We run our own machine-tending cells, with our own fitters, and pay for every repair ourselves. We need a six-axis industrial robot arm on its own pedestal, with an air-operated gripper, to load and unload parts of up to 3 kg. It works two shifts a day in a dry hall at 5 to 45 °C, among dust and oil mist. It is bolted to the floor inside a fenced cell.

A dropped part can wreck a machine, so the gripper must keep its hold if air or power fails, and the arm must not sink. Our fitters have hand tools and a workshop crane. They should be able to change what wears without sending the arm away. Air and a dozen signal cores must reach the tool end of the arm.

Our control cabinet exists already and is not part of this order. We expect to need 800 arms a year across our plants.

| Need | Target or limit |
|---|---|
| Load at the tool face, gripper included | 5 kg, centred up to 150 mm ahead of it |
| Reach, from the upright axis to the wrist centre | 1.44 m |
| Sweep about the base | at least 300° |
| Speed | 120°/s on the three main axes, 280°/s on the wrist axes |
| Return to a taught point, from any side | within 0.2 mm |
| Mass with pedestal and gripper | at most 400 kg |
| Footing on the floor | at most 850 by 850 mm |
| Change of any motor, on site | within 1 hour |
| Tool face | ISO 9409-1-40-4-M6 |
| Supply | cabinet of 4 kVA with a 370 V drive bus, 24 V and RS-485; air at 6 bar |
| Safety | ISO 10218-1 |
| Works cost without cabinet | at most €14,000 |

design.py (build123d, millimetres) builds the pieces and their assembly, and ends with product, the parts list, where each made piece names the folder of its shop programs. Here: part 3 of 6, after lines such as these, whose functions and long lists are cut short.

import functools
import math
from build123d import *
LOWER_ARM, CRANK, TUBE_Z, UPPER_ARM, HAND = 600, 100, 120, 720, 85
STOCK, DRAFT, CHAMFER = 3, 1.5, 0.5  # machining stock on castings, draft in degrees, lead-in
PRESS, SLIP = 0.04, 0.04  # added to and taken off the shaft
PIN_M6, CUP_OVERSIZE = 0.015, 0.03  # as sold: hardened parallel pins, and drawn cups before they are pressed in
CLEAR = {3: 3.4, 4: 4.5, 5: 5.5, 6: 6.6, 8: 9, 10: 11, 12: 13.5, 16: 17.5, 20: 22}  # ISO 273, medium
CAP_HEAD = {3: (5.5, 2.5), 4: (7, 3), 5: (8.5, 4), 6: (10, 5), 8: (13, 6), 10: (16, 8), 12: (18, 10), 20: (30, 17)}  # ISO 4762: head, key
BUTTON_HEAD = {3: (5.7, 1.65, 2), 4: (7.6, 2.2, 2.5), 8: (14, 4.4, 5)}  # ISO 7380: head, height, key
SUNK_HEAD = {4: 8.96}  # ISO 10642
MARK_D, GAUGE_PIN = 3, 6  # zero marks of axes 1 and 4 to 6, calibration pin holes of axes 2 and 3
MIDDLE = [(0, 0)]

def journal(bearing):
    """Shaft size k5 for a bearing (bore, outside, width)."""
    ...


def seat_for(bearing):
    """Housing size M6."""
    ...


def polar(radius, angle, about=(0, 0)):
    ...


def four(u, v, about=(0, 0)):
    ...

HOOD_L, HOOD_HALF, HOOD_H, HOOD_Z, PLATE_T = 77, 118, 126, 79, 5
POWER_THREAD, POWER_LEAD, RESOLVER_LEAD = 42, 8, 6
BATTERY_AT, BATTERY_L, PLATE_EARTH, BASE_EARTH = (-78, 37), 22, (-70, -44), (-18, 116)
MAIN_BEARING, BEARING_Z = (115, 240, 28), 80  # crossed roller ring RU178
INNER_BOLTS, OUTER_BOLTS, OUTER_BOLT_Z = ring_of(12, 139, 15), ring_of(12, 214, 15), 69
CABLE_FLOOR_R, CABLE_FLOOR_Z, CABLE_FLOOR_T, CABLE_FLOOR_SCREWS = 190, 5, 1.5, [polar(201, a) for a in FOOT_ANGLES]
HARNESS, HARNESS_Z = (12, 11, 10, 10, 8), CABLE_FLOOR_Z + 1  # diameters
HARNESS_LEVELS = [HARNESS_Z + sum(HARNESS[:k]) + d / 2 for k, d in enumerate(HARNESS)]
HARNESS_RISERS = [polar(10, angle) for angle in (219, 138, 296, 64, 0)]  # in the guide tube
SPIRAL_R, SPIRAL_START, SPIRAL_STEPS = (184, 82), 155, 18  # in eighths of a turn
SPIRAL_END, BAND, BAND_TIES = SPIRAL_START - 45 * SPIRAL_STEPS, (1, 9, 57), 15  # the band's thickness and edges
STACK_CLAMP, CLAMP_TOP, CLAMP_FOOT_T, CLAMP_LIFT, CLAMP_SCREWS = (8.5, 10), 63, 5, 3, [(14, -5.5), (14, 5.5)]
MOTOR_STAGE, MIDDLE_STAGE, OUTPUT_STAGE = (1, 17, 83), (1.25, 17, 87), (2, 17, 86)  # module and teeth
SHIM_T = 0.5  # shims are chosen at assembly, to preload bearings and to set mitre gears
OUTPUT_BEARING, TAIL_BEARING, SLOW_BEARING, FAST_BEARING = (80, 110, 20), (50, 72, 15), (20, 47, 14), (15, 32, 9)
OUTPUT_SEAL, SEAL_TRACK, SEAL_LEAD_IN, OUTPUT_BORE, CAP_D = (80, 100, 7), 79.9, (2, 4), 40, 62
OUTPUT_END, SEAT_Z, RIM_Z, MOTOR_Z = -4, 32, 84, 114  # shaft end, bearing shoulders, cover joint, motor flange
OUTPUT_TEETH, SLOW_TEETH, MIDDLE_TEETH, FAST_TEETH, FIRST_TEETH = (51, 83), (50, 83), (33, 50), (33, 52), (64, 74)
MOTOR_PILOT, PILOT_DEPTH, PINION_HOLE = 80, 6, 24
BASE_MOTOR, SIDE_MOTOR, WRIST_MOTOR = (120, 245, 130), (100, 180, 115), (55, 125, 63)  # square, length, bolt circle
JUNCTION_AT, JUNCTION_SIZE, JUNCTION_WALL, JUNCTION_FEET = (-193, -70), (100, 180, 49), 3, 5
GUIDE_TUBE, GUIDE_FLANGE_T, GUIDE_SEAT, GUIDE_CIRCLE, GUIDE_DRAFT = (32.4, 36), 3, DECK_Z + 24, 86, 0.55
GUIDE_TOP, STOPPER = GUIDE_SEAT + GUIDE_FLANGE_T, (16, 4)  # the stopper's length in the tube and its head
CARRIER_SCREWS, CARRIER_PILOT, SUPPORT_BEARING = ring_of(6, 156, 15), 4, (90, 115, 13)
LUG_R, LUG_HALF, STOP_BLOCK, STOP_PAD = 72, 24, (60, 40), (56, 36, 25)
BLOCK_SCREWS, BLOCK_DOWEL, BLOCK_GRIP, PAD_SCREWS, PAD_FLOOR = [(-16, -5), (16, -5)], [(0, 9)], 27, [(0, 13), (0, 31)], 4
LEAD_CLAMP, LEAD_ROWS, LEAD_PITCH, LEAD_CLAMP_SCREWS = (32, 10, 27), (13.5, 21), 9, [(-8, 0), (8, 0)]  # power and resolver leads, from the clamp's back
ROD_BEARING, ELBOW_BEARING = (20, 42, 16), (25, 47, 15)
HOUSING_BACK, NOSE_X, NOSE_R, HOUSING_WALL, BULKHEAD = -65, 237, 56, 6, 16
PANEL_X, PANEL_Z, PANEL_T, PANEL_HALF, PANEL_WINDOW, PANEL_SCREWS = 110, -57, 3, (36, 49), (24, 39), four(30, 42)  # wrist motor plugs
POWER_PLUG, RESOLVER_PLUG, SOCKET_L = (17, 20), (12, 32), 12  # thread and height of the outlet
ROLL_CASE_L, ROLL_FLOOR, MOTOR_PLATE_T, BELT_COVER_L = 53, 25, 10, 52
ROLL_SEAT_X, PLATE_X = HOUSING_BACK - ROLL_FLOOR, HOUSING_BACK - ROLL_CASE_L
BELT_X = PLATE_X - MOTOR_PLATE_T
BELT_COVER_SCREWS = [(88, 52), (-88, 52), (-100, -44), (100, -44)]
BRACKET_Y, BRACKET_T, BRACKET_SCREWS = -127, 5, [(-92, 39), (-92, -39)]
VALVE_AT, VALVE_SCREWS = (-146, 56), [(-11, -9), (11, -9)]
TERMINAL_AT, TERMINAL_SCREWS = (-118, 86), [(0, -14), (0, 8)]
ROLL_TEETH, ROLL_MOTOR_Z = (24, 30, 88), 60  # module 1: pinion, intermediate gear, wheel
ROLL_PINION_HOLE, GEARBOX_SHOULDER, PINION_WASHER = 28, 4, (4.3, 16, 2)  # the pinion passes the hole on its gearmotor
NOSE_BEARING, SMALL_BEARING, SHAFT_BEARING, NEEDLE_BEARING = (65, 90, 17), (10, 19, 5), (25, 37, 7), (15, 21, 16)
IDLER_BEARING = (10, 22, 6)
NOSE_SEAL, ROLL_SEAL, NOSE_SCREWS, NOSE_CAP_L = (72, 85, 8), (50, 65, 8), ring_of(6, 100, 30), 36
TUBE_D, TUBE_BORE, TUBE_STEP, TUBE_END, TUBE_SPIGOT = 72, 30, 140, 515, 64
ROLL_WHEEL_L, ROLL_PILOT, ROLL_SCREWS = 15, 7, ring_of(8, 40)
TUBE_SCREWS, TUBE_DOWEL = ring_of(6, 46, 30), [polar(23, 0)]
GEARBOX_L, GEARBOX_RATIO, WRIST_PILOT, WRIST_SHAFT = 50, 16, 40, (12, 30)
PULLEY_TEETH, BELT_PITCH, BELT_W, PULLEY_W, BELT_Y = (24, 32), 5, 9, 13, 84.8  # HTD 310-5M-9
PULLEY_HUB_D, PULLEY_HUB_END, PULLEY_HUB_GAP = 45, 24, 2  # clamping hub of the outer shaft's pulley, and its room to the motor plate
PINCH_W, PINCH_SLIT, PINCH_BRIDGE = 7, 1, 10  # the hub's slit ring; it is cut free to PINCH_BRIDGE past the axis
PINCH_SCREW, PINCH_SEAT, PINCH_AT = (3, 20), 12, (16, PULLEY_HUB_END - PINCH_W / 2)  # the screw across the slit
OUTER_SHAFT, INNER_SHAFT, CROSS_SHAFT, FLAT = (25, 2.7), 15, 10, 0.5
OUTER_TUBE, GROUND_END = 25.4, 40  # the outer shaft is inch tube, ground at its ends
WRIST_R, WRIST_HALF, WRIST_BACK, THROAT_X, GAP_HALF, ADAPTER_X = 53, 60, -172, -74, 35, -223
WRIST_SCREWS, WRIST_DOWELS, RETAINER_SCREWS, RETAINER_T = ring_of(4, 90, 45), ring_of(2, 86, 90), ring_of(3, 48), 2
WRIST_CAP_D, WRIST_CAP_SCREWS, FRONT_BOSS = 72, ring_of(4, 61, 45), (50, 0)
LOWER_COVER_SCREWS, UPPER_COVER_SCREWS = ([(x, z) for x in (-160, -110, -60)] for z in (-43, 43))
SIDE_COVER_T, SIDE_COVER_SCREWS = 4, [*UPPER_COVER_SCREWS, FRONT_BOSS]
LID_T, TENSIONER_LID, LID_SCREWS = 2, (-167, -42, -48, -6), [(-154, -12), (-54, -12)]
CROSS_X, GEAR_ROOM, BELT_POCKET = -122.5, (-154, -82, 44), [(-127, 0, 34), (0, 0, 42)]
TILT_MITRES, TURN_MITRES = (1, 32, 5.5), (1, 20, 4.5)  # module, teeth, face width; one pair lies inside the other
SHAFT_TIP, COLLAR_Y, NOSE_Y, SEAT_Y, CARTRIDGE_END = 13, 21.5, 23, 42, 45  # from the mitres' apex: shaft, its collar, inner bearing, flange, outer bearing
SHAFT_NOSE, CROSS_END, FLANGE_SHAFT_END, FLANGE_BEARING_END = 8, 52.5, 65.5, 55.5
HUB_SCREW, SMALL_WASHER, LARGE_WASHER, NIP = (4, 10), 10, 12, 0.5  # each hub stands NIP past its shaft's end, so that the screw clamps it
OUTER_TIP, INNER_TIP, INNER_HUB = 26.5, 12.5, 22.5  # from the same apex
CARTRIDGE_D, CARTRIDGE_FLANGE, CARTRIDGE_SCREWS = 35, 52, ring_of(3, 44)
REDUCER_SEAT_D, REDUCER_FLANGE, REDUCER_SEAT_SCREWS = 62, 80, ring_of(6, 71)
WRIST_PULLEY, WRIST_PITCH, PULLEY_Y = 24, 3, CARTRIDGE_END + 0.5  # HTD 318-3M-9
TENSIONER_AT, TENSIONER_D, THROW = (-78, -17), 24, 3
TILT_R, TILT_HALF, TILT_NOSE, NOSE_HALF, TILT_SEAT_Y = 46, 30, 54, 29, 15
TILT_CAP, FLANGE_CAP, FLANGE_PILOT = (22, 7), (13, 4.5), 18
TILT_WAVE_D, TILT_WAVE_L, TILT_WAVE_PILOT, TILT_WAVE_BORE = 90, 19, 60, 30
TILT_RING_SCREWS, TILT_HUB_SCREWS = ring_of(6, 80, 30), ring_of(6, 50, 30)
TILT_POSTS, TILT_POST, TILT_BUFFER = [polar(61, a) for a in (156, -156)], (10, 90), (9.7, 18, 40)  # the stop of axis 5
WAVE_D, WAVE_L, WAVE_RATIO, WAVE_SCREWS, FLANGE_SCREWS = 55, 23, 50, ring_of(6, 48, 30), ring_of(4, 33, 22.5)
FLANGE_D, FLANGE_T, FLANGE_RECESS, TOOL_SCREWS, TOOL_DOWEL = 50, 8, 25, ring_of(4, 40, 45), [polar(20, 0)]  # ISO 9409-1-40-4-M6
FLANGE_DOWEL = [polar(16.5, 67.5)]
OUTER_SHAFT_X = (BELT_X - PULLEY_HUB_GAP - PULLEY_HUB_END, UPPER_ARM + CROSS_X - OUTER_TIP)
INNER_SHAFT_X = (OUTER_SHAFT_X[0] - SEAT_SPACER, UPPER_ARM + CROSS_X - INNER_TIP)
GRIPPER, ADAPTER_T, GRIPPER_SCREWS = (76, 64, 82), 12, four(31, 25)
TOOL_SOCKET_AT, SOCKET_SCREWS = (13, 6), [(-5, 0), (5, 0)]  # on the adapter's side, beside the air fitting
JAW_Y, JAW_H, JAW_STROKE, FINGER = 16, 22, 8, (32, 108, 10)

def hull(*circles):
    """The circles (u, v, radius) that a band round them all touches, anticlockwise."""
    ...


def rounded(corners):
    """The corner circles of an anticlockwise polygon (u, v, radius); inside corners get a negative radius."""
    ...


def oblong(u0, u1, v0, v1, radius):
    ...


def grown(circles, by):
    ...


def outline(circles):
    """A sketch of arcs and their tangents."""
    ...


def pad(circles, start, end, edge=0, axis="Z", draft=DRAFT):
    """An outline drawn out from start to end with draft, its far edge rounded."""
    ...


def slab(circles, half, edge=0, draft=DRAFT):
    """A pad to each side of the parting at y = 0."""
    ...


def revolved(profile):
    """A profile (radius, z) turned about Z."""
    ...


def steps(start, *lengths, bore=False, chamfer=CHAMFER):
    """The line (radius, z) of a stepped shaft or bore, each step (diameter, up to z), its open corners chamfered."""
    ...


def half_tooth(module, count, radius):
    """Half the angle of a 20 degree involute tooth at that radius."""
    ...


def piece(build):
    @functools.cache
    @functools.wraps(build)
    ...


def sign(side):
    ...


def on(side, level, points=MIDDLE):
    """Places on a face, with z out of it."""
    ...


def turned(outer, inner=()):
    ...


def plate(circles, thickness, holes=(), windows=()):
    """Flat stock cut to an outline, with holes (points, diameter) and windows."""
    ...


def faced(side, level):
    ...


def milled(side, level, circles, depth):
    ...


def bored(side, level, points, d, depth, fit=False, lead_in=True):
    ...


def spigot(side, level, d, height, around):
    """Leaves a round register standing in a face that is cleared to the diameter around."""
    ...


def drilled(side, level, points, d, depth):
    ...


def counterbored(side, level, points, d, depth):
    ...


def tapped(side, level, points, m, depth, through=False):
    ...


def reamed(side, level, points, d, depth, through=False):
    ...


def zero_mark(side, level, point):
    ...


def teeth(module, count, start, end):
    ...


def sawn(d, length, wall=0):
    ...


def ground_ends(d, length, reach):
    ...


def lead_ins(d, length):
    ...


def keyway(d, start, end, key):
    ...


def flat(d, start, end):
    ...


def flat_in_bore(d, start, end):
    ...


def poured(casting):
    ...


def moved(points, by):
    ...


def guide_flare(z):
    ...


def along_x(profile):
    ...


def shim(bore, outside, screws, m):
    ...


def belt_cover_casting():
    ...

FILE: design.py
@piece
def make_belt_cover():
    with BuildPart() as part:
        poured(belt_cover_casting())
        faced("+X", BELT_X)
        counterbored("-X", BELT_X - BELT_COVER_L, BELT_COVER_SCREWS, 10, BELT_COVER_L - 32)
        drilled("-X", BELT_X - 32, BELT_COVER_SCREWS, CLEAR[5], 32)
    return part.part


@piece
def make_hose_bracket():
    corners = [(-78, 52, 8), (-108, 58, 10), (-112, 102, 4), (-124, 102, 4), (-128, 76, 6), (-166, 76, 10), (-166, -60, 30), (-156, -92, 20), (-186, -156, 16), (-152, -168, 16), (-122, -72, 30), (-78, -52, 8)]
    with BuildPart() as part:
        plate(rounded(corners), BRACKET_T, [(BRACKET_SCREWS, CLEAR[6]), ([(-150, 22)], 14)],
              [hull((-164, -144, 9), (-149, -108, 7)), hull((-141, -48, 10), (-141, -30, 10))])
        tapped("+Z", BRACKET_T, moved(VALVE_SCREWS, VALVE_AT) + moved(TERMINAL_SCREWS, TERMINAL_AT), 4, BRACKET_T, through=True)
    return part.part


@piece
def make_tube():
    start = ROLL_SEAT_X - ROLL_PILOT + SHIM_T
    with BuildPart() as part:
        turned(steps(start, (journal(TAIL_BEARING), TUBE_STEP), (62, NOSE_X - NOSE_BEARING[2] - 2), (journal(NOSE_BEARING), NOSE_X),
                     (TUBE_D, UPPER_ARM + ADAPTER_X - 0.5), (TUBE_SPIGOT - SLIP, TUBE_END)), [(TUBE_BORE / 2, start), (TUBE_BORE / 2, TUBE_END)])
        tapped("-Z", start, ROLL_SCREWS, 5, 13)
        tapped("+Z", TUBE_END, TUBE_SCREWS, 6, 12)
        reamed("+Z", TUBE_END, TUBE_DOWEL, 6, 9)
        zero_mark("+Y", TUBE_D / 2, (0, NOSE_X + NOSE_CAP_L + 3))
    return part.part


@piece
def make_nose_cap():
    with BuildPart() as part:
        turned([(NOSE_R - CHAMFER, 0), (NOSE_R, CHAMFER), (NOSE_R, 8), (TUBE_D / 2 + 3, NOSE_CAP_L)],
               steps(0, (NOSE_SEAL[1], NOSE_SEAL[2] + 1), (TUBE_D + 2, NOSE_CAP_L), bore=True))
        counterbored("+Z", 26, NOSE_SCREWS, 8, 18)
        drilled("+Z", 8, NOSE_SCREWS, CLEAR[4], 8)
        milled("+Z", NOSE_CAP_L, [(0, TUBE_D / 2 + rise, MARK_D / 2) for rise in (-1, 6)], 2)  # zero mark
    return part.part


@piece
def make_roll_wheel():
    """Centred on the tube and screwed hard to its end."""
    with BuildPart() as part:
        turned(steps(-ROLL_WHEEL_L, (ROLL_TEETH[2] + 2, -2), (56, 0)), steps(-ROLL_WHEEL_L, (TUBE_BORE, -ROLL_PILOT), (TAIL_BEARING[0] + SLIP, 0), bore=True))
        drilled("-Z", -ROLL_WHEEL_L, ROLL_SCREWS, CLEAR[5], ROLL_WHEEL_L - ROLL_PILOT)
        teeth(1, ROLL_TEETH[2], -ROLL_WHEEL_L, -2)
    return part.part


@piece
def make_roll_idler():
    d, width, back = journal(IDLER_BEARING), IDLER_BEARING[2], PLATE_X - ROLL_SEAT_X
    with BuildPart() as part:
        turned(steps(back - width, (d, back), (12.5, -ROLL_WHEEL_L - 1), (ROLL_TEETH[1] + 2, -1.5), (12.5, 0), (d, width), chamfer=0.3))
        teeth(1, ROLL_TEETH[1], -ROLL_WHEEL_L - 1, -1.5)
    return part.part


@piece
def make_roll_pinion():
    """Slides onto the gearmotor's key, and is screwed against the shaft's shoulder."""
    start, end = -ROLL_WHEEL_L - 1, ROLL_FLOOR - GEARBOX_SHOULDER
    with BuildPart() as part:
        turned(steps(start, (ROLL_TEETH[0] + 2, -1.5), (21, end)), steps(start, (WRIST_SHAFT[0] + SLIP / 2, end), bore=True))
        keyway(WRIST_SHAFT[0], start, end, (4, 4, 20, 2.5))
        teeth(1, ROLL_TEETH[0], start, -1.5)
    return part.part


@piece
def make_outer_shaft():
    (d, wall), length = OUTER_SHAFT, OUTER_SHAFT_X[1] - OUTER_SHAFT_X[0]
    with BuildPart() as part:
        sawn(OUTER_TUBE, length, wall)
        ground_ends(d, length, GROUND_END)
        lead_ins(d, length)
        flat(OUTER_TUBE, 0, PULLEY_W)
        flat(OUTER_TUBE, length - 14, length)
        reamed("-Z", 0, MIDDLE, NEEDLE_BEARING[1], NEEDLE_BEARING[2])
        reamed("+Z", length, MIDDLE, NEEDLE_BEARING[1], NEEDLE_BEARING[2])
    return part.part


@piece
def make_inner_shaft():
    """Its flats end short of the needles, which run on the shaft itself."""
    length = INNER_SHAFT_X[1] - INNER_SHAFT_X[0]
    with BuildPart() as part:
        sawn(INNER_SHAFT, length)
        lead_ins(INNER_SHAFT, length)
        flat(INNER_SHAFT, 0, PULLEY_W)
        flat(INNER_SHAFT, length - INNER_HUB + INNER_TIP, length)
    return part.part


def wrist_shaft(bearing_end, end):
    """Both hubs slide on. One screw holds the gear against the collar; the other nips hub, inner rings and spacer against it."""
    nose, tail = SHAFT_NOSE - SLIP / 2, CROSS_SHAFT - SLIP / 2
    with BuildPart() as part:
        turned(steps(SHAFT_TIP, (nose, COLLAR_Y), (12.4, NOSE_Y), (journal(SMALL_BEARING), bearing_end - 0.5), (tail, end), chamfer=0.3))
        flat(nose, SHAFT_TIP, COLLAR_Y - 1)
        flat(tail, bearing_end, end)
        tapped("-Z", SHAFT_TIP, MIDDLE, *HUB_SCREW)
        tapped("+Z", end, MIDDLE, *HUB_SCREW)
    return part.part


@piece
def make_cross_shaft():
    return wrist_shaft(CARTRIDGE_END, CROSS_END)


@piece
def make_flange_shaft():
    return wrist_shaft(FLANGE_BEARING_END, FLANGE_SHAFT_END)


# ================================================================ wrist
@piece
def make_wrist_adapter():
    start, end, seat = ADAPTER_X, WRIST_BACK, TUBE_END - UPPER_ARM
    with BuildPart() as part:
        turned([(TUBE_D / 2, start), (TUBE_D / 2 + 3, start + 14), (WRIST_R, end - 12), (WRIST_R, end - CHAMFER), (WRIST_R - CHAMFER, end)],
               steps(start, (TUBE_SPIGOT, seat), (TUBE_BORE, seat + 10), (62, end), bore=True))
        counterbored("-Z", start + 8, WRIST_SCREWS, 11, end - start - 18)
        drilled("+Z", end, WRIST_SCREWS, CLEAR[6], 10)
        reamed("+Z", end, WRIST_DOWELS, 6, 8)
        drilled("+Z", seat + 10, TUBE_SCREWS, CLEAR[6], 10)
        drilled("+Z", seat + 10, TUBE_DOWEL, 6.2, 10)
    return part.part


@functools.cache
def wrist_fork_casting():
    """A closed room for the mitre gears behind two cheeks, each with a pocket for a belt."""
    back, face, (start, end, half) = WRIST_BACK - STOCK - 1, -WRIST_HALF - 2, GEAR_ROOM
    with BuildPart() as part:
        add(pad(hull((0, 0, WRIST_R), (back - 20, 0, WRIST_R)), 0, face, 8, "Y"))
        add(pad(oblong(back, 80, -80, 80, 8), 0, face - 6, axis="Y"), mode=Mode.INTERSECT)
        add(pad([(*FRONT_BOSS, 9)], 0, face, 2, "Y"))
        add(pad(BELT_POCKET, face, -SEAT_Y - 1.5, 2, "Y"), mode=Mode.SUBTRACT)
        mirror(about=Plane.XZ)
    with BuildPart() as room:
        add(slab(oblong(start, end, -half, half, 10), GAP_HALF, 4))
        add(slab([(CROSS_X, 0, 15.5)], WRIST_HALF + 10))  # prints
        add(along_x([(0, back - 31), (14, back - 30), (14, start + 5), (0, start + 5)]))
    return part.part, [room.part, slab(oblong(THROAT_X, 90, -85, 85, 10), GAP_HALF, 4, draft=1)]


@piece
def make_wrist_fork():
    small, large = (CARTRIDGE_D, CARTRIDGE_FLANGE, CARTRIDGE_SCREWS, 3, SEAT_Y - SHIM_T), (REDUCER_SEAT_D, REDUCER_FLANGE, REDUCER_SEAT_SCREWS, 4, SEAT_Y)
    with BuildPart() as part:
        poured(wrist_fork_casting())
        for side, front in (("+Y", large), ("-Y", small)):
            face, floor, seat = (sign(side) * y for y in (WRIST_HALF, SEAT_Y + 4, SEAT_Y))
            faced(side, face)
            for x, (d, flange, screws, m, y) in ((CROSS_X, small), (0, front)):
                bored(side, floor, [(x, 0)], flange + 1, abs(floor) - y)
                bored(side, sign(side) * y, [(x, 0)], d, y - GAP_HALF + 1, fit=True)
                tapped(side, sign(side) * y, moved(screws, (x, 0)), m, y - GAP_HALF, through=True)
            counterbored(side, floor, [TENSIONER_AT], 25, 4)
            tapped(side, seat, [TENSIONER_AT], 5, 11)
            tapped(side, face, SIDE_COVER_SCREWS + LOWER_COVER_SCREWS, 4, 10)
        reamed("+Y", SEAT_Y + 1.5, TILT_POSTS, TILT_POST[0], 2 * SEAT_Y + 3, through=True)
        faced("-X", WRIST_BACK)
        bored("-X", WRIST_BACK, MIDDLE, seat_for(SHAFT_BEARING), SHAFT_BEARING[2], fit=True)
        bored("-X", WRIST_BACK + SHAFT_BEARING[2], MIDDLE, SHAFT_BEARING[1] - 3, GEAR_ROOM[0] - WRIST_BACK - 5)
        tapped("-X", WRIST_BACK, RETAINER_SCREWS, 3, 8)
        tapped("-X", WRIST_BACK, WRIST_SCREWS, 6, 12)
        reamed("-X", WRIST_BACK, WRIST_DOWELS, 6, 9)
        zero_mark("+Z", WRIST_R - 0.5, (0, -GAP_HALF - 4))
    return part.part


def cartridge(*outside):
    """Carries a cross shaft on two sealed bearings. The land between their outer rings is 0.1 shorter than the spacer, so the balls are never clamped."""
    seat, width = seat_for(SMALL_BEARING), SMALL_BEARING[2]
    turned(steps(NOSE_Y, *outside), steps(NOSE_Y, (seat, NOSE_Y + width), (16, CARTRIDGE_END - width - 0.1), (seat, CARTRIDGE_END), bore=True, chamfer=0.3))


@piece
def make_bearing_cartridge():
    """The nose of the one on the tilt axis is the journal of the tilt housing's near bearing."""
    with BuildPart() as part:
        cartridge((journal(SHAFT_BEARING), TILT_HALF + 1), (CARTRIDGE_D - SLIP, SEAT_Y), (CARTRIDGE_FLANGE, CARTRIDGE_END))
        drilled("+Z", CARTRIDGE_END, CARTRIDGE_SCREWS, CLEAR[3], CARTRIDGE_END - SEAT_Y)
    return part.part


@piece
def make_cartridge_shim():
    """Sets the play of a mitre pair."""
    return shim(CARTRIDGE_D, CARTRIDGE_FLANGE, CARTRIDGE_SCREWS, 3)


@piece
def make_reducer_seat():
    """Holds the flexspline of axis 5 to the far cheek."""
    hub = TILT_SEAT_Y + TILT_WAVE_L
    with BuildPart() as part:
        cartridge((TILT_WAVE_BORE - SLIP, hub), (REDUCER_SEAT_D - SLIP, SEAT_Y), (REDUCER_FLANGE, CARTRIDGE_END))
        counterbored("+Z", CARTRIDGE_END, TILT_HUB_SCREWS, 8, CARTRIDGE_END - hub - 5)
        drilled("+Z", hub + 5, TILT_HUB_SCREWS, CLEAR[4], 5)
        drilled("+Z", CARTRIDGE_END, REDUCER_SEAT_SCREWS, CLEAR[4], CARTRIDGE_END - SEAT_Y)
    return part.part


@piece
def make_bearing_retainer():
    with BuildPart() as part:
        plate([(0, 0, 29)], RETAINER_T, [(MIDDLE, SHAFT_BEARING[1] - 3), (RETAINER_SCREWS, CLEAR[3])])
    return part.part


@piece
def make_wrist_side_cover():
    back, _, low, _ = TENSIONER_LID
    with BuildPart() as part:
        plate(hull(*oblong(back, 0, low, -low, 5), (0, 0, 0.5 - low), (*FRONT_BOSS, 7)), SIDE_COVER_T,
              [(SIDE_COVER_SCREWS + LOWER_COVER_SCREWS, CLEAR[4]), (MIDDLE, 48)], [oblong(-148, -60, -34, -10, 8)])
        tapped("+Z", SIDE_COVER_T, WRIST_CAP_SCREWS + LID_SCREWS, 3, SIDE_COVER_T, through=True)
    return part.part


@piece
def make_wrist_cap():
    with BuildPart() as part:
        plate([(0, 0, WRIST_CAP_D / 2)], LID_T, [(WRIST_CAP_SCREWS, CLEAR[3])])
    return part.part


@piece
def make_tensioner_lid():
    with BuildPart() as part:
        plate(oblong(*TENSIONER_LID, 5), LID_T, [(LOWER_COVER_SCREWS, CLEAR[4]), (LID_SCREWS, CLEAR[3])])
    return part.part


@functools.cache
def tilt_housing_casting():
    with BuildPart() as part:
        add(slab(oblong(0, TILT_NOSE + STOCK + 1, -NOSE_HALF, NOSE_HALF, 4), TILT_HALF + 2, 2))
        add(pad([(0, 0, TILT_R - 2)], TILT_HALF + 2, TILT_SEAT_Y + 2, axis="Y"), mode=Mode.SUBTRACT)
        for y in (-TILT_HALF - 2, TILT_SEAT_Y + 2):
            add(pad([(0, 0, TILT_R)], 0, y, 2, "Y"))
            add(pad([(0, 0, 14)], 0, y, axis="Y", draft=-DRAFT), mode=Mode.SUBTRACT)
    return part.part, []


@piece
def make_tilt_housing():
    """Its bore is the grease room of one mitre pair, closed by two sealed bearings, a cap and the reducer of axis 5."""
    with BuildPart() as part:
        poured(tilt_housing_casting())
        faced("+Y", TILT_HALF)
        bored("+Y", TILT_HALF, MIDDLE, TILT_WAVE_D + 2, TILT_HALF - TILT_SEAT_Y)
        bored("+Y", TILT_SEAT_Y, MIDDLE, TILT_WAVE_PILOT, 2.5, fit=True)
        bored("+Y", TILT_SEAT_Y - 2.5, MIDDLE, SHAFT_BEARING[1] - 3, 37)
        tapped("+Y", TILT_SEAT_Y, TILT_RING_SCREWS, 4, 10)
        faced("-Y", -TILT_HALF)
        bored("-Y", -TILT_HALF, MIDDLE, seat_for(SHAFT_BEARING), SHAFT_BEARING[2], fit=True)
        faced("+X", TILT_NOSE)
        bored("+X", TILT_NOSE, MIDDLE, seat_for(SMALL_BEARING), TILT_NOSE - NOSE_Y, fit=True)  # the outer bearing stands out and centres the reducer
        drilled("+X", NOSE_Y, MIDDLE, 16, 9)
        tapped("+X", TILT_NOSE, WAVE_SCREWS, 3, 7)
        reamed("-X", -TILT_R, MIDDLE, TILT_CAP[0], TILT_R - 12, through=True)  # the flange shaft goes in here, with its gear on
        zero_mark("+Z", TILT_R, (0, 5 - TILT_HALF))
        zero_mark("-Z", -NOSE_HALF, (TILT_NOSE - 3, 0))
    return part.part


@piece
def make_tool_flange():
    with BuildPart() as part:
        turned(steps(-FLANGE_T, (FLANGE_D, 0)), steps(-FLANGE_T, (FLANGE_PILOT, -4), (FLANGE_RECESS, 0), bore=True, chamfer=0.3))
        counterbored("+Z", 0, FLANGE_SCREWS, 6, 3.5)
        drilled("+Z", -3.5, FLANGE_SCREWS, CLEAR[3], FLANGE_T - 3.5)
        tapped("+Z", 0, TOOL_SCREWS, 6, FLANGE_T, through=True)
        reamed("+Z", 0, TOOL_DOWEL, 6, FLANGE_T, through=True)
        drilled("+Z", 0, FLANGE_DOWEL, 3.1, FLANGE_T)
        zero_mark("-X", -FLANGE_D / 2, (0, -FLANGE_T / 2))
    return part.part


# ================================================================ tool
@piece
def make_tool_adapter():
    u, v = GRIPPER[0] / 2, GRIPPER[1] / 2
    with BuildPart() as part:
        plate(oblong(-u, u, -v, v, 4), ADAPTER_T + 3)
        counterbored("+Z", ADAPTER_T + 3, TOOL_SCREWS, 11, 7)
        drilled("+Z", ADAPTER_T - 4, TOOL_SCREWS, CLEAR[6], 5)
        spigot("-Z", 0, FLANGE_RECESS - SLIP, 3, 104)
        tapped("-Z", 3, GRIPPER_SCREWS, 5, ADAPTER_T, through=True)
        drilled("-Z", 3, TOOL_DOWEL, 6.2, ADAPTER_T)
        tapped("-X", -u, moved(SOCKET_SCREWS, (TOOL_SOCKET_AT[0], TOOL_SOCKET_AT[1] + 3)), 3, 8)
    return part.part


@piece
def make_finger():
    width, length, thickness = FINGER
    with BuildPart() as part:
        plate(rounded([(-width / 2, 0, 2), (width / 2, 0, 2), (width / 2, length - 20, 20), (width / 2 - 4, length, 4), (4 - width / 2, length, 4), (-width / 2, length - 20, 20)]), thickness)
        drilled("+Z", thickness, [(-8, 10), (8, 10)], CLEAR[5], thickness)
    return part.part


# ================================================================ bought parts
def rod(d, start, end, at=(0, 0), mode=Mode.ADD):
    with Locations((*at, (start + end) / 2)):
        Cylinder(d / 2, abs(end - start), mode=mode)


def block(x0, x1, y0, y1, z0, z1, mode=Mode.ADD):
    with Locations((x0, y0, z0)):
        Box(x1 - x0, y1 - y0, z1 - z0, align=Align.MIN, mode=mode)


def hexagon(flats, start, end, mode=Mode.ADD):
    with BuildSketch(Plane.XY.offset(start)) as sketch:
        RegularPolygon(flats / 2, 6, major_radius=False)
    extrude(sketch.sketch, end - start, mode=mode)


@functools.cache
def ring(bore, outside, width):
    return revolved([(bore / 2, 0), (outside / 2, 0), (outside / 2, width), (bore / 2, width)])


@functools.cache
def cap_screw(m, length):
    head, key = CAP_HEAD[m]
    with BuildPart() as part:
        add(revolved([(0, -length), (m / 2 - 0.4, -length), (m / 2, 0.4 - length), (m / 2, 0), (head / 2, 0), (head / 2, 0.9 * m), (head / 2 - 0.1 * m, m), (0, m)]))
        hexagon(key, 0.45 * m, m, Mode.SUBTRACT)
    return part.part


@functools.cache
def hub_screw(washer):
    with BuildPart() as part:
        add(Pos(Z=1) * cap_screw(*HUB_SCREW))
        rod(washer, 0, 1)
    return part.part


@functools.cache
def button_screw(m, length):
    head, height, key = BUTTON_HEAD[m]
    with BuildPart() as part:
        with BuildSketch(Plane.XZ):
            with BuildLine():
                Polyline((0.2 * head, height), (0, height), (0, -length), (m / 2 - 0.4, -length), (m / 2, 0.4 - length), (m / 2, 0), (head / 2, 0), (head / 2, 0.15 * height))
                RadiusArc((head / 2, 0.15 * height), (0.2 * head, height), -0.6 * head)
            make_face()
        revolve(axis=Axis.Z)
        hexagon(key, 0.4 * height, height, Mode.SUBTRACT)
    return part.part


@functools.cache
def sunk_screw(m, length):
    with BuildPart() as part:
        add(revolved([(0, -length), (m / 2 - 0.4, -length), (m / 2, 0.4 - length), (m / 2, (m - SUNK_HEAD[m]) / 2), (SUNK_HEAD[m] / 2, 0), (0, 0)]))
        hexagon(BUTTON_HEAD[m][2], -0.44 * m, 0, Mode.SUBTRACT)
    return part.part


@functools.cache
def hexagon_bolt(length):
    with BuildPart() as part:
        rod(16, -length, 0)
        hexagon(24, 0, 10)
    return part.part


@functools.cache
def nut(d, flats, height, collar=0):
    with BuildPart() as part:
        hexagon(flats, 0, height)
        if collar:
            rod(flats - 1, height, height + collar)
        Hole(d / 2)
    return part.part


@functools.cache
def dowel(d, length):
    return revolved([(0, 0), *steps(0, (d, length), chamfer=0.1 * d), (0, length)])


@functools.cache
def parallel_key(d, key):
    """Drawn in its seat on a shaft of diameter d."""
    return pad([(0, s * (key[2] - key[0]) / 2, key[0] / 2) for s in (-1, 1)], d / 2 - key[3], d / 2 - key[3] + key[1], axis="X", draft=0)


def race(size, taper, play):
    """The line between a bearing's rings: a cone, a plain band, or a ridge or groove where the balls alone keep a link or a ring in place."""
    d, outside, width = size
    r = d / 2 + 0.16 * (outside - d) + play
    rise = {ROD_BEARING: 0.17, SUPPORT_BEARING: 0.17, FAST_BEARING: -0.05}.get(size)
    ridge = [(r, 0.25 * width), (r + rise * (outside - d), width / 2), (r, 0.75 * width)] if rise else []
    return [(r - taper, 0), *ridge, (r + taper, width)]


@functools.cache
def inner_ring(size, taper=0.0):
    d, _, width = size
    return revolved([*race(size, taper, 0), *steps(0, (d, width), bore=True, chamfer=0.3)[::-1]])


@functools.cache
def outer_ring(size, taper=0.0):
    _, outside, width = size
    return revolved([*steps(0, (outside, width), chamfer=0.3), *race(size, taper, 0.05)[::-1]])


def drawn_cup(size):
    return ring(size[0] + 0.06, size[1] + CUP_OVERSIZE, size[2])


def bearing_spacer(bearing_end):
    return ring(CROSS_SHAFT + 0.1, 12, bearing_end - NOSE_Y - 2 * SMALL_BEARING[2])


@functools.cache
def main_bearing_inner():
    bore, _, width = MAIN_BEARING
    with BuildPart() as part:
        add(revolved([(bore / 2, 1), (88, 1), (88, 7), (95, 14), (88, 21), (88, width), (bore / 2, width)]))
        for point in INNER_BOLTS:
            rod(CLEAR[8], 0, width, point, Mode.SUBTRACT)
            rod(14, 0, 10, point, Mode.SUBTRACT)
    return part.part


@functools.cache
def main_bearing_outer():
    _, outside, width = MAIN_BEARING
    with BuildPart() as part:
        add(revolved([(88.06, 0), *steps(0, (outside, width - 1)), (88.06, width - 1), (88.06, 21), (95.06, 14), (88.06, 7)]))
        for point in OUTER_BOLTS:
            rod(8, 0, 22, point, Mode.SUBTRACT)
    return part.part


@functools.cache
def lip_seal(size):
    lip, rim, width = size[0] / 2, size[1] / 2, size[2]
    return revolved([(lip + 1.5, 0), (rim, 0), (rim, width), (rim - 2, width), (rim - 2, 2), (lip + 3, 2), (lip + 2.5, width - 1), (lip, width - 1), (lip, width - 3)])


@functools.cache
def oil_plug():
    with BuildPart() as part:
        rod(12, -9, 0)
        rod(17, 0, 4)
        hexagon(6, -2, 4, Mode.SUBTRACT)
    return part.part


@functools.cache
def drain_plug():
    with BuildPart() as part:
        rod(12, -11, -1)
        hexagon(6, -6, 0, Mode.SUBTRACT)
    return part.part


@functools.cache
def breather(dipstick=0):
    with BuildPart() as part:
        rod(12, -9, 8)
        hexagon(16, 0, 5)
        add(pad([(0, 0, 8)], 7, 13, 2, draft=0))
        rod(4, -9 - dipstick, 0)
    return part.part


@functools.cache
def diamond_pin(d, length, shank):
    """Shank p6. The head keeps two lands of d / 8, so its hole may lie 0.1 nearer to or further from the round partner, which stands along x."""
    with BuildPart() as part:
        add(revolved([(0, 0), *steps(0, (d + 0.016, shank - 0.5), (d - 0.025, length), chamfer=0.1 * d), (0, length)]))
        with BuildSketch(Plane.XY.offset(shank)):
            Circle(d)
            Polygon(*((s * u * d, s * v * d) for s in (1, -1) for u, v in ((0.05, -0.51), (0.4, 0), (0.05, 0.51))), align=None, mode=Mode.SUBTRACT)
        extrude(amount=length, mode=Mode.SUBTRACT)
    return part.part


@functools.cache
def set_screw():
    with BuildPart() as part:
        add(revolved([(0, -6), (1.25, -6), (2, -5.25), (2, 0), (0, 0)]))
        hexagon(2, -2.5, 0, Mode.SUBTRACT)
    return part.part


def set_screw_hole(z):
    with Locations(*on("+X", 0, [(0, z)])):
        rod(4, 0, 40, mode=Mode.SUBTRACT)


@functools.cache
def shaft_collar():
    with BuildPart() as part:
        add(revolved([*steps(0, (28, 3), (40, 14), chamfer=0.3), (OUTER_SHAFT[0] / 2 + 0.02, 14), (OUTER_SHAFT[0] / 2 + 0.02, 0)]))
        set_screw_hole(8)
    return part.part


@functools.cache
def tensioner_hub():
    with BuildPart() as part:
        hexagon(17, 15.6, 17.5)
        rod(16, 0, 15.6)
        rod(18, 0, 4.4)
        rod(CLEAR[5], 0, 11, (-THROW, 0), Mode.SUBTRACT)
        rod(9, 11, 18, (-THROW, 0), Mode.SUBTRACT)
    return part.part


@functools.cache
def stop_pad():
    """Drawn on its block."""
    (length, width, thickness), side = STOP_PAD, STOP_BLOCK[1]
    with BuildPart() as part:
        add(pad(oblong(-length / 2, length / 2, side - width, side, 4), -side / 2, -side / 2 - thickness, 2, "Y", 0))
        with Locations(*on("-Y", -side / 2, PAD_SCREWS)):
            rod(CLEAR[5], 0, PAD_FLOOR, mode=Mode.SUBTRACT)
            rod(10, PAD_FLOOR, thickness, mode=Mode.SUBTRACT)
    return part.part


@functools.cache
def end_cap(d, width):
    return pad([(0, 0, d / 2)], 0, width, 1, draft=0)


@functools.cache
def harness_grommet():
    """Its lip runs on the end of the output wheel and parts the cables' way from the oil."""
    r = OUTPUT_BORE / 2 + 1
    return revolved([(r, -0.2), (r + 1.5, -0.2), (r + 3, 1), (CAP_D / 2, 1), (CAP_D / 2, 9), (r, 9)])


@functools.cache
def earth_lug():
    with BuildPart() as part:
        extrude(outline([(0, 0, 5), (10, 0, 2)]), 1)
        rod(5.3, 0, 1, mode=Mode.SUBTRACT)
        with Locations(*on("+X", 8, [(0, 2.8)])):
            rod(5, 0, 8)
    return part.part


def on_spiral(step):
    """A place on the harness's spiral, counted from its outer end, with x outward and y along the way out."""
    gain = (SPIRAL_R[0] - SPIRAL_R[1]) / SPIRAL_STEPS
    radius = SPIRAL_R[0] - gain * step
    lean = math.degrees(gain / radius / (math.pi / 4)) if 0 < step < SPIRAL_STEPS else 0
    return Rot(Z=SPIRAL_START - 45 * step) * Pos(X=radius) * Rot(Z=-lean)


@functools.cache
def stack_clamp():
    """Its saddles grip the five lines and the band."""
    (u, v), sole = STACK_CLAMP, CABLE_FLOOR_Z + 1.5
    with BuildPart() as part:
        add(pad(oblong(-u, u, -v, v, 1), sole, CLAMP_TOP, draft=0))
        block(0, CLAMP_SCREWS[0][0] + 5, -v, v, CLAMP_TOP - CLAMP_FOOT_T, CLAMP_TOP)
        for point in CLAMP_SCREWS:
            rod(CLEAR[4], sole, CLAMP_TOP, point, Mode.SUBTRACT)
        for d, level in zip(HARNESS, HARNESS_LEVELS):
            add(pad([(0, level + CLAMP_LIFT, d / 2 - 0.1)], -v, v, axis="Y", draft=0), mode=Mode.SUBTRACT)
        block(-2, 2, -v, v, HARNESS_LEVELS[0] + CLAMP_LIFT, HARNESS_LEVELS[-1] + CLAMP_LIFT, Mode.SUBTRACT)
        block(HARNESS[0] / 2 - 0.2, HARNESS[0] / 2 + BAND[0], -v, v, *BAND[1:], Mode.SUBTRACT)
    return part.part


@functools.cache
def harness_band():
    """Backs the five lines like a clock spring: it keeps them upright and pushes the turns apart as they unwind."""
    with BuildPart() as part:
        with BuildSketch(Plane.XY.offset(BAND[1])):
            with BuildLine():
                ends = []
                for out in (HARNESS[0] / 2, HARNESS[0] / 2 + BAND[0]):
                    start, leave = ((on_spiral(0) * Pos(out, s * STACK_CLAMP[1])).position for s in (1, -1))
                    points = [leave, *((on_spiral(k / 2) * Pos(X=out)).position for k in range(1, 2 * SPIRAL_STEPS - 1))]
                    Line(start, leave)
                    for k in range(0, len(points) - 1, 2):
                        ThreePointArc(*points[k:k + 3])
                    ends.append((start, points[-1]))
                for pair in zip(*ends):
                    Line(*pair)
            make_face()
        extrude(amount=BAND[2] - BAND[1])
    return part.part


@functools.cache
def harness_tie():
    """Slides on the cable floor. It is laced through the band between the lines"""
    inside = oblong(-HARNESS[0] / 2, HARNESS[0] / 2 + BAND[0], HARNESS_Z, BAND[2] + 1, 1)
    with BuildPart() as part:
        add(pad(grown(inside, HARNESS_Z - CABLE_FLOOR_Z), -2.4, 2.4, axis="Y", draft=0))
        add(pad(inside, -2.4, 2.4, axis="Y", draft=0), mode=Mode.SUBTRACT)
    return part.part

@functools.cache
def harness_stopper():
    """Slit from its rim to each hole. The tube's taper closes it on the lines."""
    foot, head, mouth = GUIDE_TOP - STOPPER[0], GUIDE_TOP + STOPPER[1], GUIDE_TUBE[0] / 2 + guide_flare(GUIDE_TOP)
    with BuildPart() as part:
        add(revolved([(0, foot), (GUIDE_TUBE[0] / 2 + guide_flare(foot), foot), (mouth, GUIDE_TOP - 2), (mouth + 2, GUIDE_TOP), (23, GUIDE_TOP), (22, head), (0, head)]))
        for d, point in zip(HARNESS, HARNESS_RISERS):
            rod(d, foot, head, point, Mode.SUBTRACT)
    return part.part


@functools.cache
def lead_clamp():
    """Snapped shut on the six wrist leads before they are drawn in."""
    u, v = LEAD_CLAMP[0] / 2, LEAD_CLAMP[1] / 2
    with BuildPart() as part:
        add(pad(oblong(-u, u, 0, LEAD_CLAMP[2], 2), -v, v, axis="Y", draft=0))
        for d, row in zip((POWER_LEAD, RESOLVER_LEAD), LEAD_ROWS):
            with Locations(*on("+Y", 0, [(side * LEAD_PITCH, row) for side in (-1, 0, 1)])):
                Hole(d / 2)
        for point in LEAD_CLAMP_SCREWS:
            rod(4, 0, 8, point, Mode.SUBTRACT)
    return part.part


@functools.cache
def lead_socket(thread):
    """Ends a motor's flying lead, and goes through the plug plate from inside."""
    with BuildPart() as part:
        rod(thread + 5, -PANEL_T - SOCKET_L, -PANEL_T)
        rod(thread, -PANEL_T, 11)
        rod(thread - 3, 3, 11, mode=Mode.SUBTRACT)
        block(thread / 2 - 2.5, thread / 2 - 1, -1, 1, 3, 11)  # key
    return part.part


@functools.cache
def lead_plug(thread, outlet):
    with BuildPart() as part:
        rod(thread + 4, 5, outlet + thread / 2)
        with Locations(*on("-X", 0, [(0, outlet)])):
            rod(0.75 * thread, 0, thread + 3)
        rod(thread, 5, 11, mode=Mode.SUBTRACT)
    return part.part


def motor_body(motor, length, screw, flange=True):
    """A square flange, and a body whose corners are fluted for the screws."""
    square, _, circle = motor
    with BuildPart() as part:
        with BuildSketch():
            RectangleRounded(square, square, square / 14)
        extrude(amount=length)
        for angle in range(45, 360, 90):
            flute = [(*polar(r, angle), CAP_HEAD[screw][0] / 2 + more) for r, more in ((circle / 2, 1.5), (circle / 2 + 40, 29))]
            add(pad(flute, 1.25 * screw * flange, length, draft=0), mode=Mode.SUBTRACT)
            rod(CLEAR[screw], 0, length, polar(circle / 2, angle), Mode.SUBTRACT)
    return part.part


def motor_shaft(motor):
    return WRIST_SHAFT[0] if motor == WRIST_MOTOR else 19


@functools.cache
def motor_housing(motor, flange=True):
    square, length, _ = motor
    small, half = motor == WRIST_MOTOR, square / 2
    with BuildPart() as part:
        add(motor_body(motor, length, 4 if small else 8, flange))
        rod(WRIST_PILOT - SLIP if small else MOTOR_PILOT - SLIP, -2.5 if small else -5.5, 0)
        if small:
            block(-10, 16, -11, 11, length, length + 13)  # outlet of the two flying leads
        else:
            block(half, half + 22, -14, 14, 0.73 * length - 14, 0.73 * length + 14)  # angled power plug, M23
            block(half, half + 20, 16, 32, 0.91 * length - 10, 0.91 * length + 10)  # angled resolver plug, M12
            for side in ("-Y", "+Y"):
                with Locations(*on(side, sign(side) * half, four(0.27 * square, 0.435 * length, (0, 0.525 * length)))):
                    rod(9, -1.5, 0, mode=Mode.SUBTRACT)  # sunk screw heads
                    rod(7, -1.5, -0.3)
            add(Pos(Z=-4.3) * ring(MOTOR_PILOT - 3.2, MOTOR_PILOT, 2.7), mode=Mode.SUBTRACT)
            with Locations((0, 0, 0.42 * length)), PolarLocations(half, 4), Locations((0, -0.19 * square), (0, 0.19 * square)):
                Box(5, 0.11 * square, 0.5 * length, mode=Mode.SUBTRACT)  # cooling flutes
            with Locations((0, 0, 0.83 * length)), PolarLocations(half, 4):
                Box(2, square, 1, mode=Mode.SUBTRACT)  # seam of the resolver cap
        rod(0.76 * square, 0.1 * length, 0.92 * length, mode=Mode.SUBTRACT)
        rod(motor_shaft(motor) + 0.06, -6, 0.97 * length, mode=Mode.SUBTRACT)
    return part.part


@functools.cache
def motor_insert(motor, what):
    """The winding, the brake or the resolver's stator."""
    square, length, _ = motor
    bore, start, end = {"winding": (0.54, 0.13, 0.57), "brake": (0.36, 0.62, 0.77), "resolver": (0.3, 0.82, 0.89)}[what]
    with BuildPart() as part:
        rod(0.76 * square, start * length, end * length)
        rod(bore * square + 1, 0, length, mode=Mode.SUBTRACT)
    return part.part


@piece
def motor_rotor(motor):
    square, length, _ = motor
    with BuildPart() as part:
        if motor == WRIST_MOTOR:
            rod(WRIST_SHAFT[0], -WRIST_SHAFT[1], 0.97 * length - 0.1)
            block(4, 7.5, -2, 2, -28, -8)
        else:
            tip = FIRST_TEETH[0] - 2 - MOTOR_Z
            rod(motor_shaft(motor), tip, 0.97 * length - 0.1)
            teeth(*MOTOR_STAGE[:2], tip, tip + 15)
        for d, start, end in ((0.54, 0.16, 0.54), (0.36, 0.63, 0.76), (0.3, 0.82, 0.89)):
            rod(d * square, start * length, end * length)
        rod(0.3 * square, 0.1 * length + 0.1, 0.16 * length)
    return part.part


@functools.cache
def gearbox_case():
    with BuildPart() as part:
        add(motor_body(WRIST_MOTOR, GEARBOX_L, 4))
        rod(WRIST_PILOT - SLIP, -2.5, 0)
        rod(WRIST_PILOT, 16, GEARBOX_L, mode=Mode.SUBTRACT)
        rod(WRIST_SHAFT[0] + 0.06, -3, 16, mode=Mode.SUBTRACT)
    return part.part


@functools.cache
def gearbox_output():
    with BuildPart() as part:
        add(revolved([(0, -WRIST_SHAFT[1]), *steps(-WRIST_SHAFT[1], (WRIST_SHAFT[0], -GEARBOX_SHOULDER), (17, -2.6), (WRIST_SHAFT[0], 17), chamfer=0.3), (0, 17)]))
        rod(4, -WRIST_SHAFT[1], 10 - WRIST_SHAFT[1], mode=Mode.SUBTRACT)  # centre thread, DIN 332 DS M4
        block(4, 7.5, -2, 2, -28, -8)
        rod(WRIST_PILOT - 1, 16.1, GEARBOX_L - 2.6)
        rod(15.8, GEARBOX_L - WRIST_SHAFT[1] - 0.5, GEARBOX_L, mode=Mode.SUBTRACT)
    return part.part


def pulley_radius(count, pitch):
    return pitch * (count / (2 * math.pi) - 0.114)


@functools.cache
def pulley(count, pitch, bore, flanged):
    """One pulley of a pair has flanges, so that the slack belt slides off the other."""
    radius, hub = pulley_radius(count, pitch), CROSS_END + NIP - PULLEY_Y if bore == CROSS_SHAFT else PULLEY_W
    with BuildPart() as part:
        with BuildSketch():
            Circle(radius)
            with PolarLocations(radius - 0.1 * pitch, count):
                Circle(0.31 * pitch, mode=Mode.SUBTRACT)
        extrude(amount=PULLEY_W)
        for z in (0, PULLEY_W - 1.2) if flanged else ():
            rod(2 * radius + 5, z, z + 1.2)
        if bore == CROSS_SHAFT:
            rod(12.4, CARTRIDGE_END - PULLEY_Y, 0)
            rod(LARGE_WASHER + 1, hub, PULLEY_W, mode=Mode.SUBTRACT)
        rod(bore + (0 if bore == CROSS_SHAFT else SLIP), -1, PULLEY_W, mode=Mode.SUBTRACT)
        if bore == WRIST_SHAFT[0]:
            block(0, 7.8, -2, 2, 0, PULLEY_W, Mode.SUBTRACT)  # keyway DIN 6885, 4 JS9: both flanks seat on the key
        else:
            flat_in_bore((OUTER_TUBE if bore == OUTER_SHAFT[0] else bore) + SLIP, 0, hub)
        if bore in (INNER_SHAFT, WRIST_SHAFT[0]):
            set_screw_hole(PULLEY_W / 2)
    return part.part


@functools.cache
def clamping_pulley():
    """Its slit ring grips the outer shaft all round, on the full wall ahead of the needle cup."""
    bore, rim, m = (OUTER_SHAFT[0] + SLIP) / 2, PULLEY_HUB_D / 2, PINCH_SCREW[0]
    start, end = PULLEY_HUB_END - PINCH_W, PULLEY_HUB_END
    with BuildPart() as part:
        add(pulley(PULLEY_TEETH[1], BELT_PITCH, OUTER_SHAFT[0], False))
        add(revolved([(bore, PULLEY_W), (rim, PULLEY_W), (rim, end - CHAMFER), (rim - CHAMFER, end), (bore + CHAMFER, end), (bore, end - CHAMFER)]))
        block(-PULLEY_HUB_D, PULLEY_HUB_D, -PINCH_BRIDGE, PULLEY_HUB_D, start - PINCH_SLIT, start, Mode.SUBTRACT)
        block(-PINCH_SLIT / 2, PINCH_SLIT / 2, 0, PULLEY_HUB_D, start, end, Mode.SUBTRACT)
        block(PINCH_SEAT, rim, PINCH_AT[0] - CAP_HEAD[m][0] / 2 - 0.5, rim, start, end, Mode.SUBTRACT)  # seat of the screw's head
        with Locations(*on("+X", 0, [PINCH_AT])):
            rod(CLEAR[m], 0, rim, mode=Mode.SUBTRACT)
            rod(m, -rim, 0, mode=Mode.SUBTRACT)
    return part.part


def toothed_belt(wheels, back):
    with BuildPart() as part:
        extrude(outline(grown(wheels, back)), BELT_W)
        extrude(outline(wheels), BELT_W, mode=Mode.SUBTRACT)
    return part.part


@functools.cache
def motor_belt():
    return toothed_belt([(u, 0, pulley_radius(count, BELT_PITCH)) for u, count in zip((BELT_Y, 0), PULLEY_TEETH)], 1.7)


@functools.cache
def wrist_belt():
    radius, back = pulley_radius(WRIST_PULLEY, WRIST_PITCH), 1.2
    return toothed_belt([(CROSS_X, 0, radius), (TENSIONER_AT[0] + THROW, TENSIONER_AT[1], -TENSIONER_D / 2 - back), (0, 0, radius)], back)


def mitre_gear(size, hub):
    """A straight mitre gear with its apex at the origin; hub closes the section from heel to toe."""
    module, count, face = size
    cone, heel = math.pi / 4, module * count / math.sqrt(2)

    def point(along, height):
        height *= module * along / heel
        return along * math.sin(cone) + height * math.cos(cone), along * math.cos(cone) - height * math.sin(cone)

    def gap(along):
        virtual, side = count / math.cos(cone), []
        for height in (-1.25, -0.4, 0.3, 1.2):
            radius = module * (virtual / 2 + height)
            up, across = polar(radius, 180 / virtual - half_tooth(module, virtual, radius))
            r, z = point(along, up / module - virtual / 2)
            side.append((r, (across + 0.03) * along / heel, z))
        return Face(Wire.make_polygon([*side, *((r, -y, z) for r, y, z in side[::-1])]))

    with BuildPart() as one_gap:
        loft([gap(heel - face - 0.1), gap(heel + 0.1)], ruled=True)
    with BuildPart() as part:
        add(revolved([point(heel - face, -1.6), point(heel - face, 1), point(heel, 1), point(heel, -1.6), *hub]))
        with PolarLocations(0, count):
            add(one_gap.part, mode=Mode.SUBTRACT)
    return part.part


@functools.cache
def outer_mitre():
    bore, back = (OUTER_SHAFT[0] + SLIP) / 2, CROSS_X - WRIST_BACK - SHAFT_BEARING[2]
    with BuildPart() as part:
        add(mitre_gear(TILT_MITRES, [(15, 20), (16, 22), (16, back - 1.5), (14.2, back), (bore, back), (bore, OUTER_TIP), (8, OUTER_TIP), (8, INNER_HUB + 1.1), (11, INNER_HUB + 1.1), (11, 13)]))
        flat_in_bore(OUTER_TUBE + SLIP, OUTER_TIP, OUTER_TIP + 14)
    return part.part


@functools.cache
def inner_mitre():
    bore = (INNER_SHAFT + SLIP) / 2
    with BuildPart() as part:
        add(mitre_gear(TURN_MITRES, [(10.5, INNER_TIP), (10.5, INNER_HUB), (bore, INNER_HUB), (bore, INNER_TIP), (3, INNER_TIP), (3, 7.6)]))
        flat_in_bore(INNER_SHAFT + SLIP, INNER_TIP, INNER_HUB)
    return part.part


@functools.cache
def cross_mitre(size):
    bore, recess, floor = SHAFT_NOSE / 2, SMALL_WASHER / 2 + 0.25, SHAFT_TIP - NIP
    heel, front = (19, [(10, floor)]) if size == TILT_MITRES else (12.5, [(recess, floor), (recess, 7.6)])
    with BuildPart() as part:
        add(mitre_gear(size, [(7.5, heel), (7.5, COLLAR_Y), (bore + 0.3, COLLAR_Y), (bore, COLLAR_Y - 0.3), (bore, floor), *front]))
        flat_in_bore(SHAFT_NOSE, floor, COLLAR_Y - 1.5)
    return part.part


def tilt_race(play):
    """The line between the two members of the reducer of axis 5: teeth, then the crossed rollers."""
    return [(r + play, z) for r, z in ((26.45, 0), (26.45, 9.5 - play), (31, 9.5 - play), (31, 11.5), (32.5, 13), (31, 14.5), (31, TILT_WAVE_L - 2))]


@functools.cache
def tilt_circular_spline():
    pilot, top = (TILT_WAVE_PILOT - SLIP) / 2, TILT_WAVE_L - 2
    with BuildPart() as part:
        add(revolved([(27, -2), (pilot, -2), (pilot, 0), (TILT_WAVE_D / 2, 0), (TILT_WAVE_D / 2, top), *tilt_race(0.05)[::-1]]))
        for point in TILT_RING_SCREWS:
            rod(CLEAR[4], 0, top, point, Mode.SUBTRACT)
            rod(7.5, 12, top, point, Mode.SUBTRACT)
    return part.part


@functools.cache
def tilt_flexspline():
    with BuildPart() as part:
        add(revolved([(25.5, 0), *tilt_race(0), (30.5, TILT_WAVE_L), (TILT_WAVE_BORE / 2, TILT_WAVE_L), (TILT_WAVE_BORE / 2, 10), (25.5, 10)]))
        for point in TILT_HUB_SCREWS:
            rod(4, TILT_WAVE_L - 8.5, TILT_WAVE_L, point, Mode.SUBTRACT)
    return part.part


@functools.cache
def tilt_wave_generator():
    bore, start, end = SHAFT_NOSE / 2, SHAFT_TIP - NIP - TILT_SEAT_Y, COLLAR_Y - TILT_SEAT_Y
    with BuildPart() as part:
        add(revolved([(bore, start), (7, start), (7, 0), (25.4, 0), (25.4, end), (bore + CHAMFER, end), (bore, end - CHAMFER)]))
        flat_in_bore(SHAFT_NOSE, start, end - 1.5)
    return part.part


@functools.cache
def wave_gear_case():
    with BuildPart() as part:
        add(revolved([(9.5, 0), (WAVE_D / 2, 0), (WAVE_D / 2, WAVE_L - 1), (19.5, WAVE_L - 1), (19.5, 19), (20.5, 18), (19.5, 17), (19.5, 3), (8, 3), (8, 1.6), (9.5, 1.6)]))
        for point in WAVE_SCREWS:
            rod(CLEAR[3], 0, WAVE_L, point, Mode.SUBTRACT)
            rod(5.8, 14, WAVE_L, point, Mode.SUBTRACT)
    return part.part


@functools.cache
def flexspline():
    pilot, bore = (FLANGE_PILOT - SLIP) / 2, FLANGE_CAP[0] / 2
    with BuildPart() as part:
        add(revolved([(18.5, 4), (19.45, 4), (19.45, 17), (20.45, 18), (19.45, 19), (19.45, WAVE_L), (pilot, WAVE_L), (pilot, WAVE_L + 3), (bore, WAVE_L + 3), (bore, 14), (18.5, 14)]))
        for point in FLANGE_SCREWS:
            rod(3, WAVE_L - 7, WAVE_L, point, Mode.SUBTRACT)
        rod(3, WAVE_L - 5, WAVE_L, FLANGE_DOWEL[0], Mode.SUBTRACT)
    return part.part


@functools.cache
def wave_generator():
    bore, start, end = CROSS_SHAFT / 2, FLANGE_BEARING_END - TILT_NOSE, FLANGE_SHAFT_END + NIP - TILT_NOSE
    with BuildPart() as part:
        add(revolved([(bore, start), (6.2, start), (6.2, 4), (18.4, 4), (18.4, 10), (9, 10), (9, end), (bore, end)]))
        flat_in_bore(CROSS_SHAFT, start + 0.5, end)
    return part.part


@functools.cache
def gripper_body():
    (u, v), end = (size / 2 for size in GRIPPER[:2]), GRIPPER[2]
    with BuildPart() as part:
        extrude(outline(oblong(-u, u, -v, v, 4)), end)
        for point in GRIPPER_SCREWS:
            rod(CLEAR[5], 0, end, point, Mode.SUBTRACT)
            rod(10, 40, end, point, Mode.SUBTRACT)
        for y in (-JAW_Y, JAW_Y):
            reach = 8 + JAW_STROKE / 2
            block(-20, 20, y - reach, y + reach, end - 18, end - 6, Mode.SUBTRACT)
            block(-16, 16, y - reach, y + reach, end - 6, end, Mode.SUBTRACT)
        block(-9, 9, -JAW_Y - 5, JAW_Y + 5, end - 25, end - 17, Mode.SUBTRACT)
        for y in (-v, v - 3):
            block(-14, 18, y, y + 3, 54, 78, Mode.SUBTRACT)
            block(-16, 16, y, y + 3, 30, 38, Mode.SUBTRACT)  # sensor groove
        with Locations(*on("-X", -u - 5, [(0, 30)])):
            Cylinder(7, 14)  # push-in fitting
    return part.part


@functools.cache
def gripper_jaw():
    with BuildPart() as part:
        block(-19.95, 19.95, -8, 8, -17.95, -6.05)
        block(-15.9, 15.9, -8, 8, -7, JAW_H)
        block(0.5, 8, -7, 0, -24, -17)
        block(0.5, 8, -JAW_Y - 12, 0, -24, -18.5)  # rack
        with Locations(*on("+Y", 0, [(-8, 12), (8, 12)])):
            Hole(2.5)
    return part.part


@functools.cache
def panel_socket(thread, neck, length):
    with BuildPart() as part:
        rod(thread, -PLATE_T - 7, 0)
        rod(thread + 8, 0, 5)
        rod(neck, 5, length)
        rod(neck - 5, length - 8, length, mode=Mode.SUBTRACT)
        block(neck / 2 - 4, neck / 2 - 1, -1, 1, length - 8, length)  # key
    return part.part


@functools.cache
def power_plug():
    with BuildPart() as part:
        rod(48, 0, 30)
        rod(52, 24, 76)
        with Locations(Pos(0, 22, 92) * Rot(X=-54)):
            with BuildPart(mode=Mode.PRIVATE) as grip:
                Cylinder(32, 116)
                fillet(grip.edges().filter_by(GeomType.CIRCLE), 22)
            add(grip.part)
        rod(POWER_THREAD - 2, 0, 18, mode=Mode.SUBTRACT)
    return part.part


@functools.cache
def battery_holder():
    """The cell is changed from outside, under a sealed screw cap."""
    with BuildPart() as part:
        rod(19, -PLATE_T - BATTERY_L, 0)
        rod(22, -PLATE_T - 7, 0)
        rod(30, 0, 4)
        add(pad([(0, 0, 11)], 4, 16, 2, draft=0))
        block(-11, 11, -1, 1, 14, 16, Mode.SUBTRACT)  # coin slot
    return part.part


def gland_place(wall, along, row):
    return on(wall, sign(wall) * JUNCTION_SIZE["XY".index(wall[1])] / 2, [(along, row)])[0]


def junction_outline():
    u, v = JUNCTION_SIZE[0] / 2, JUNCTION_SIZE[1] / 2
    return oblong(-u, u, -v, v, 7)
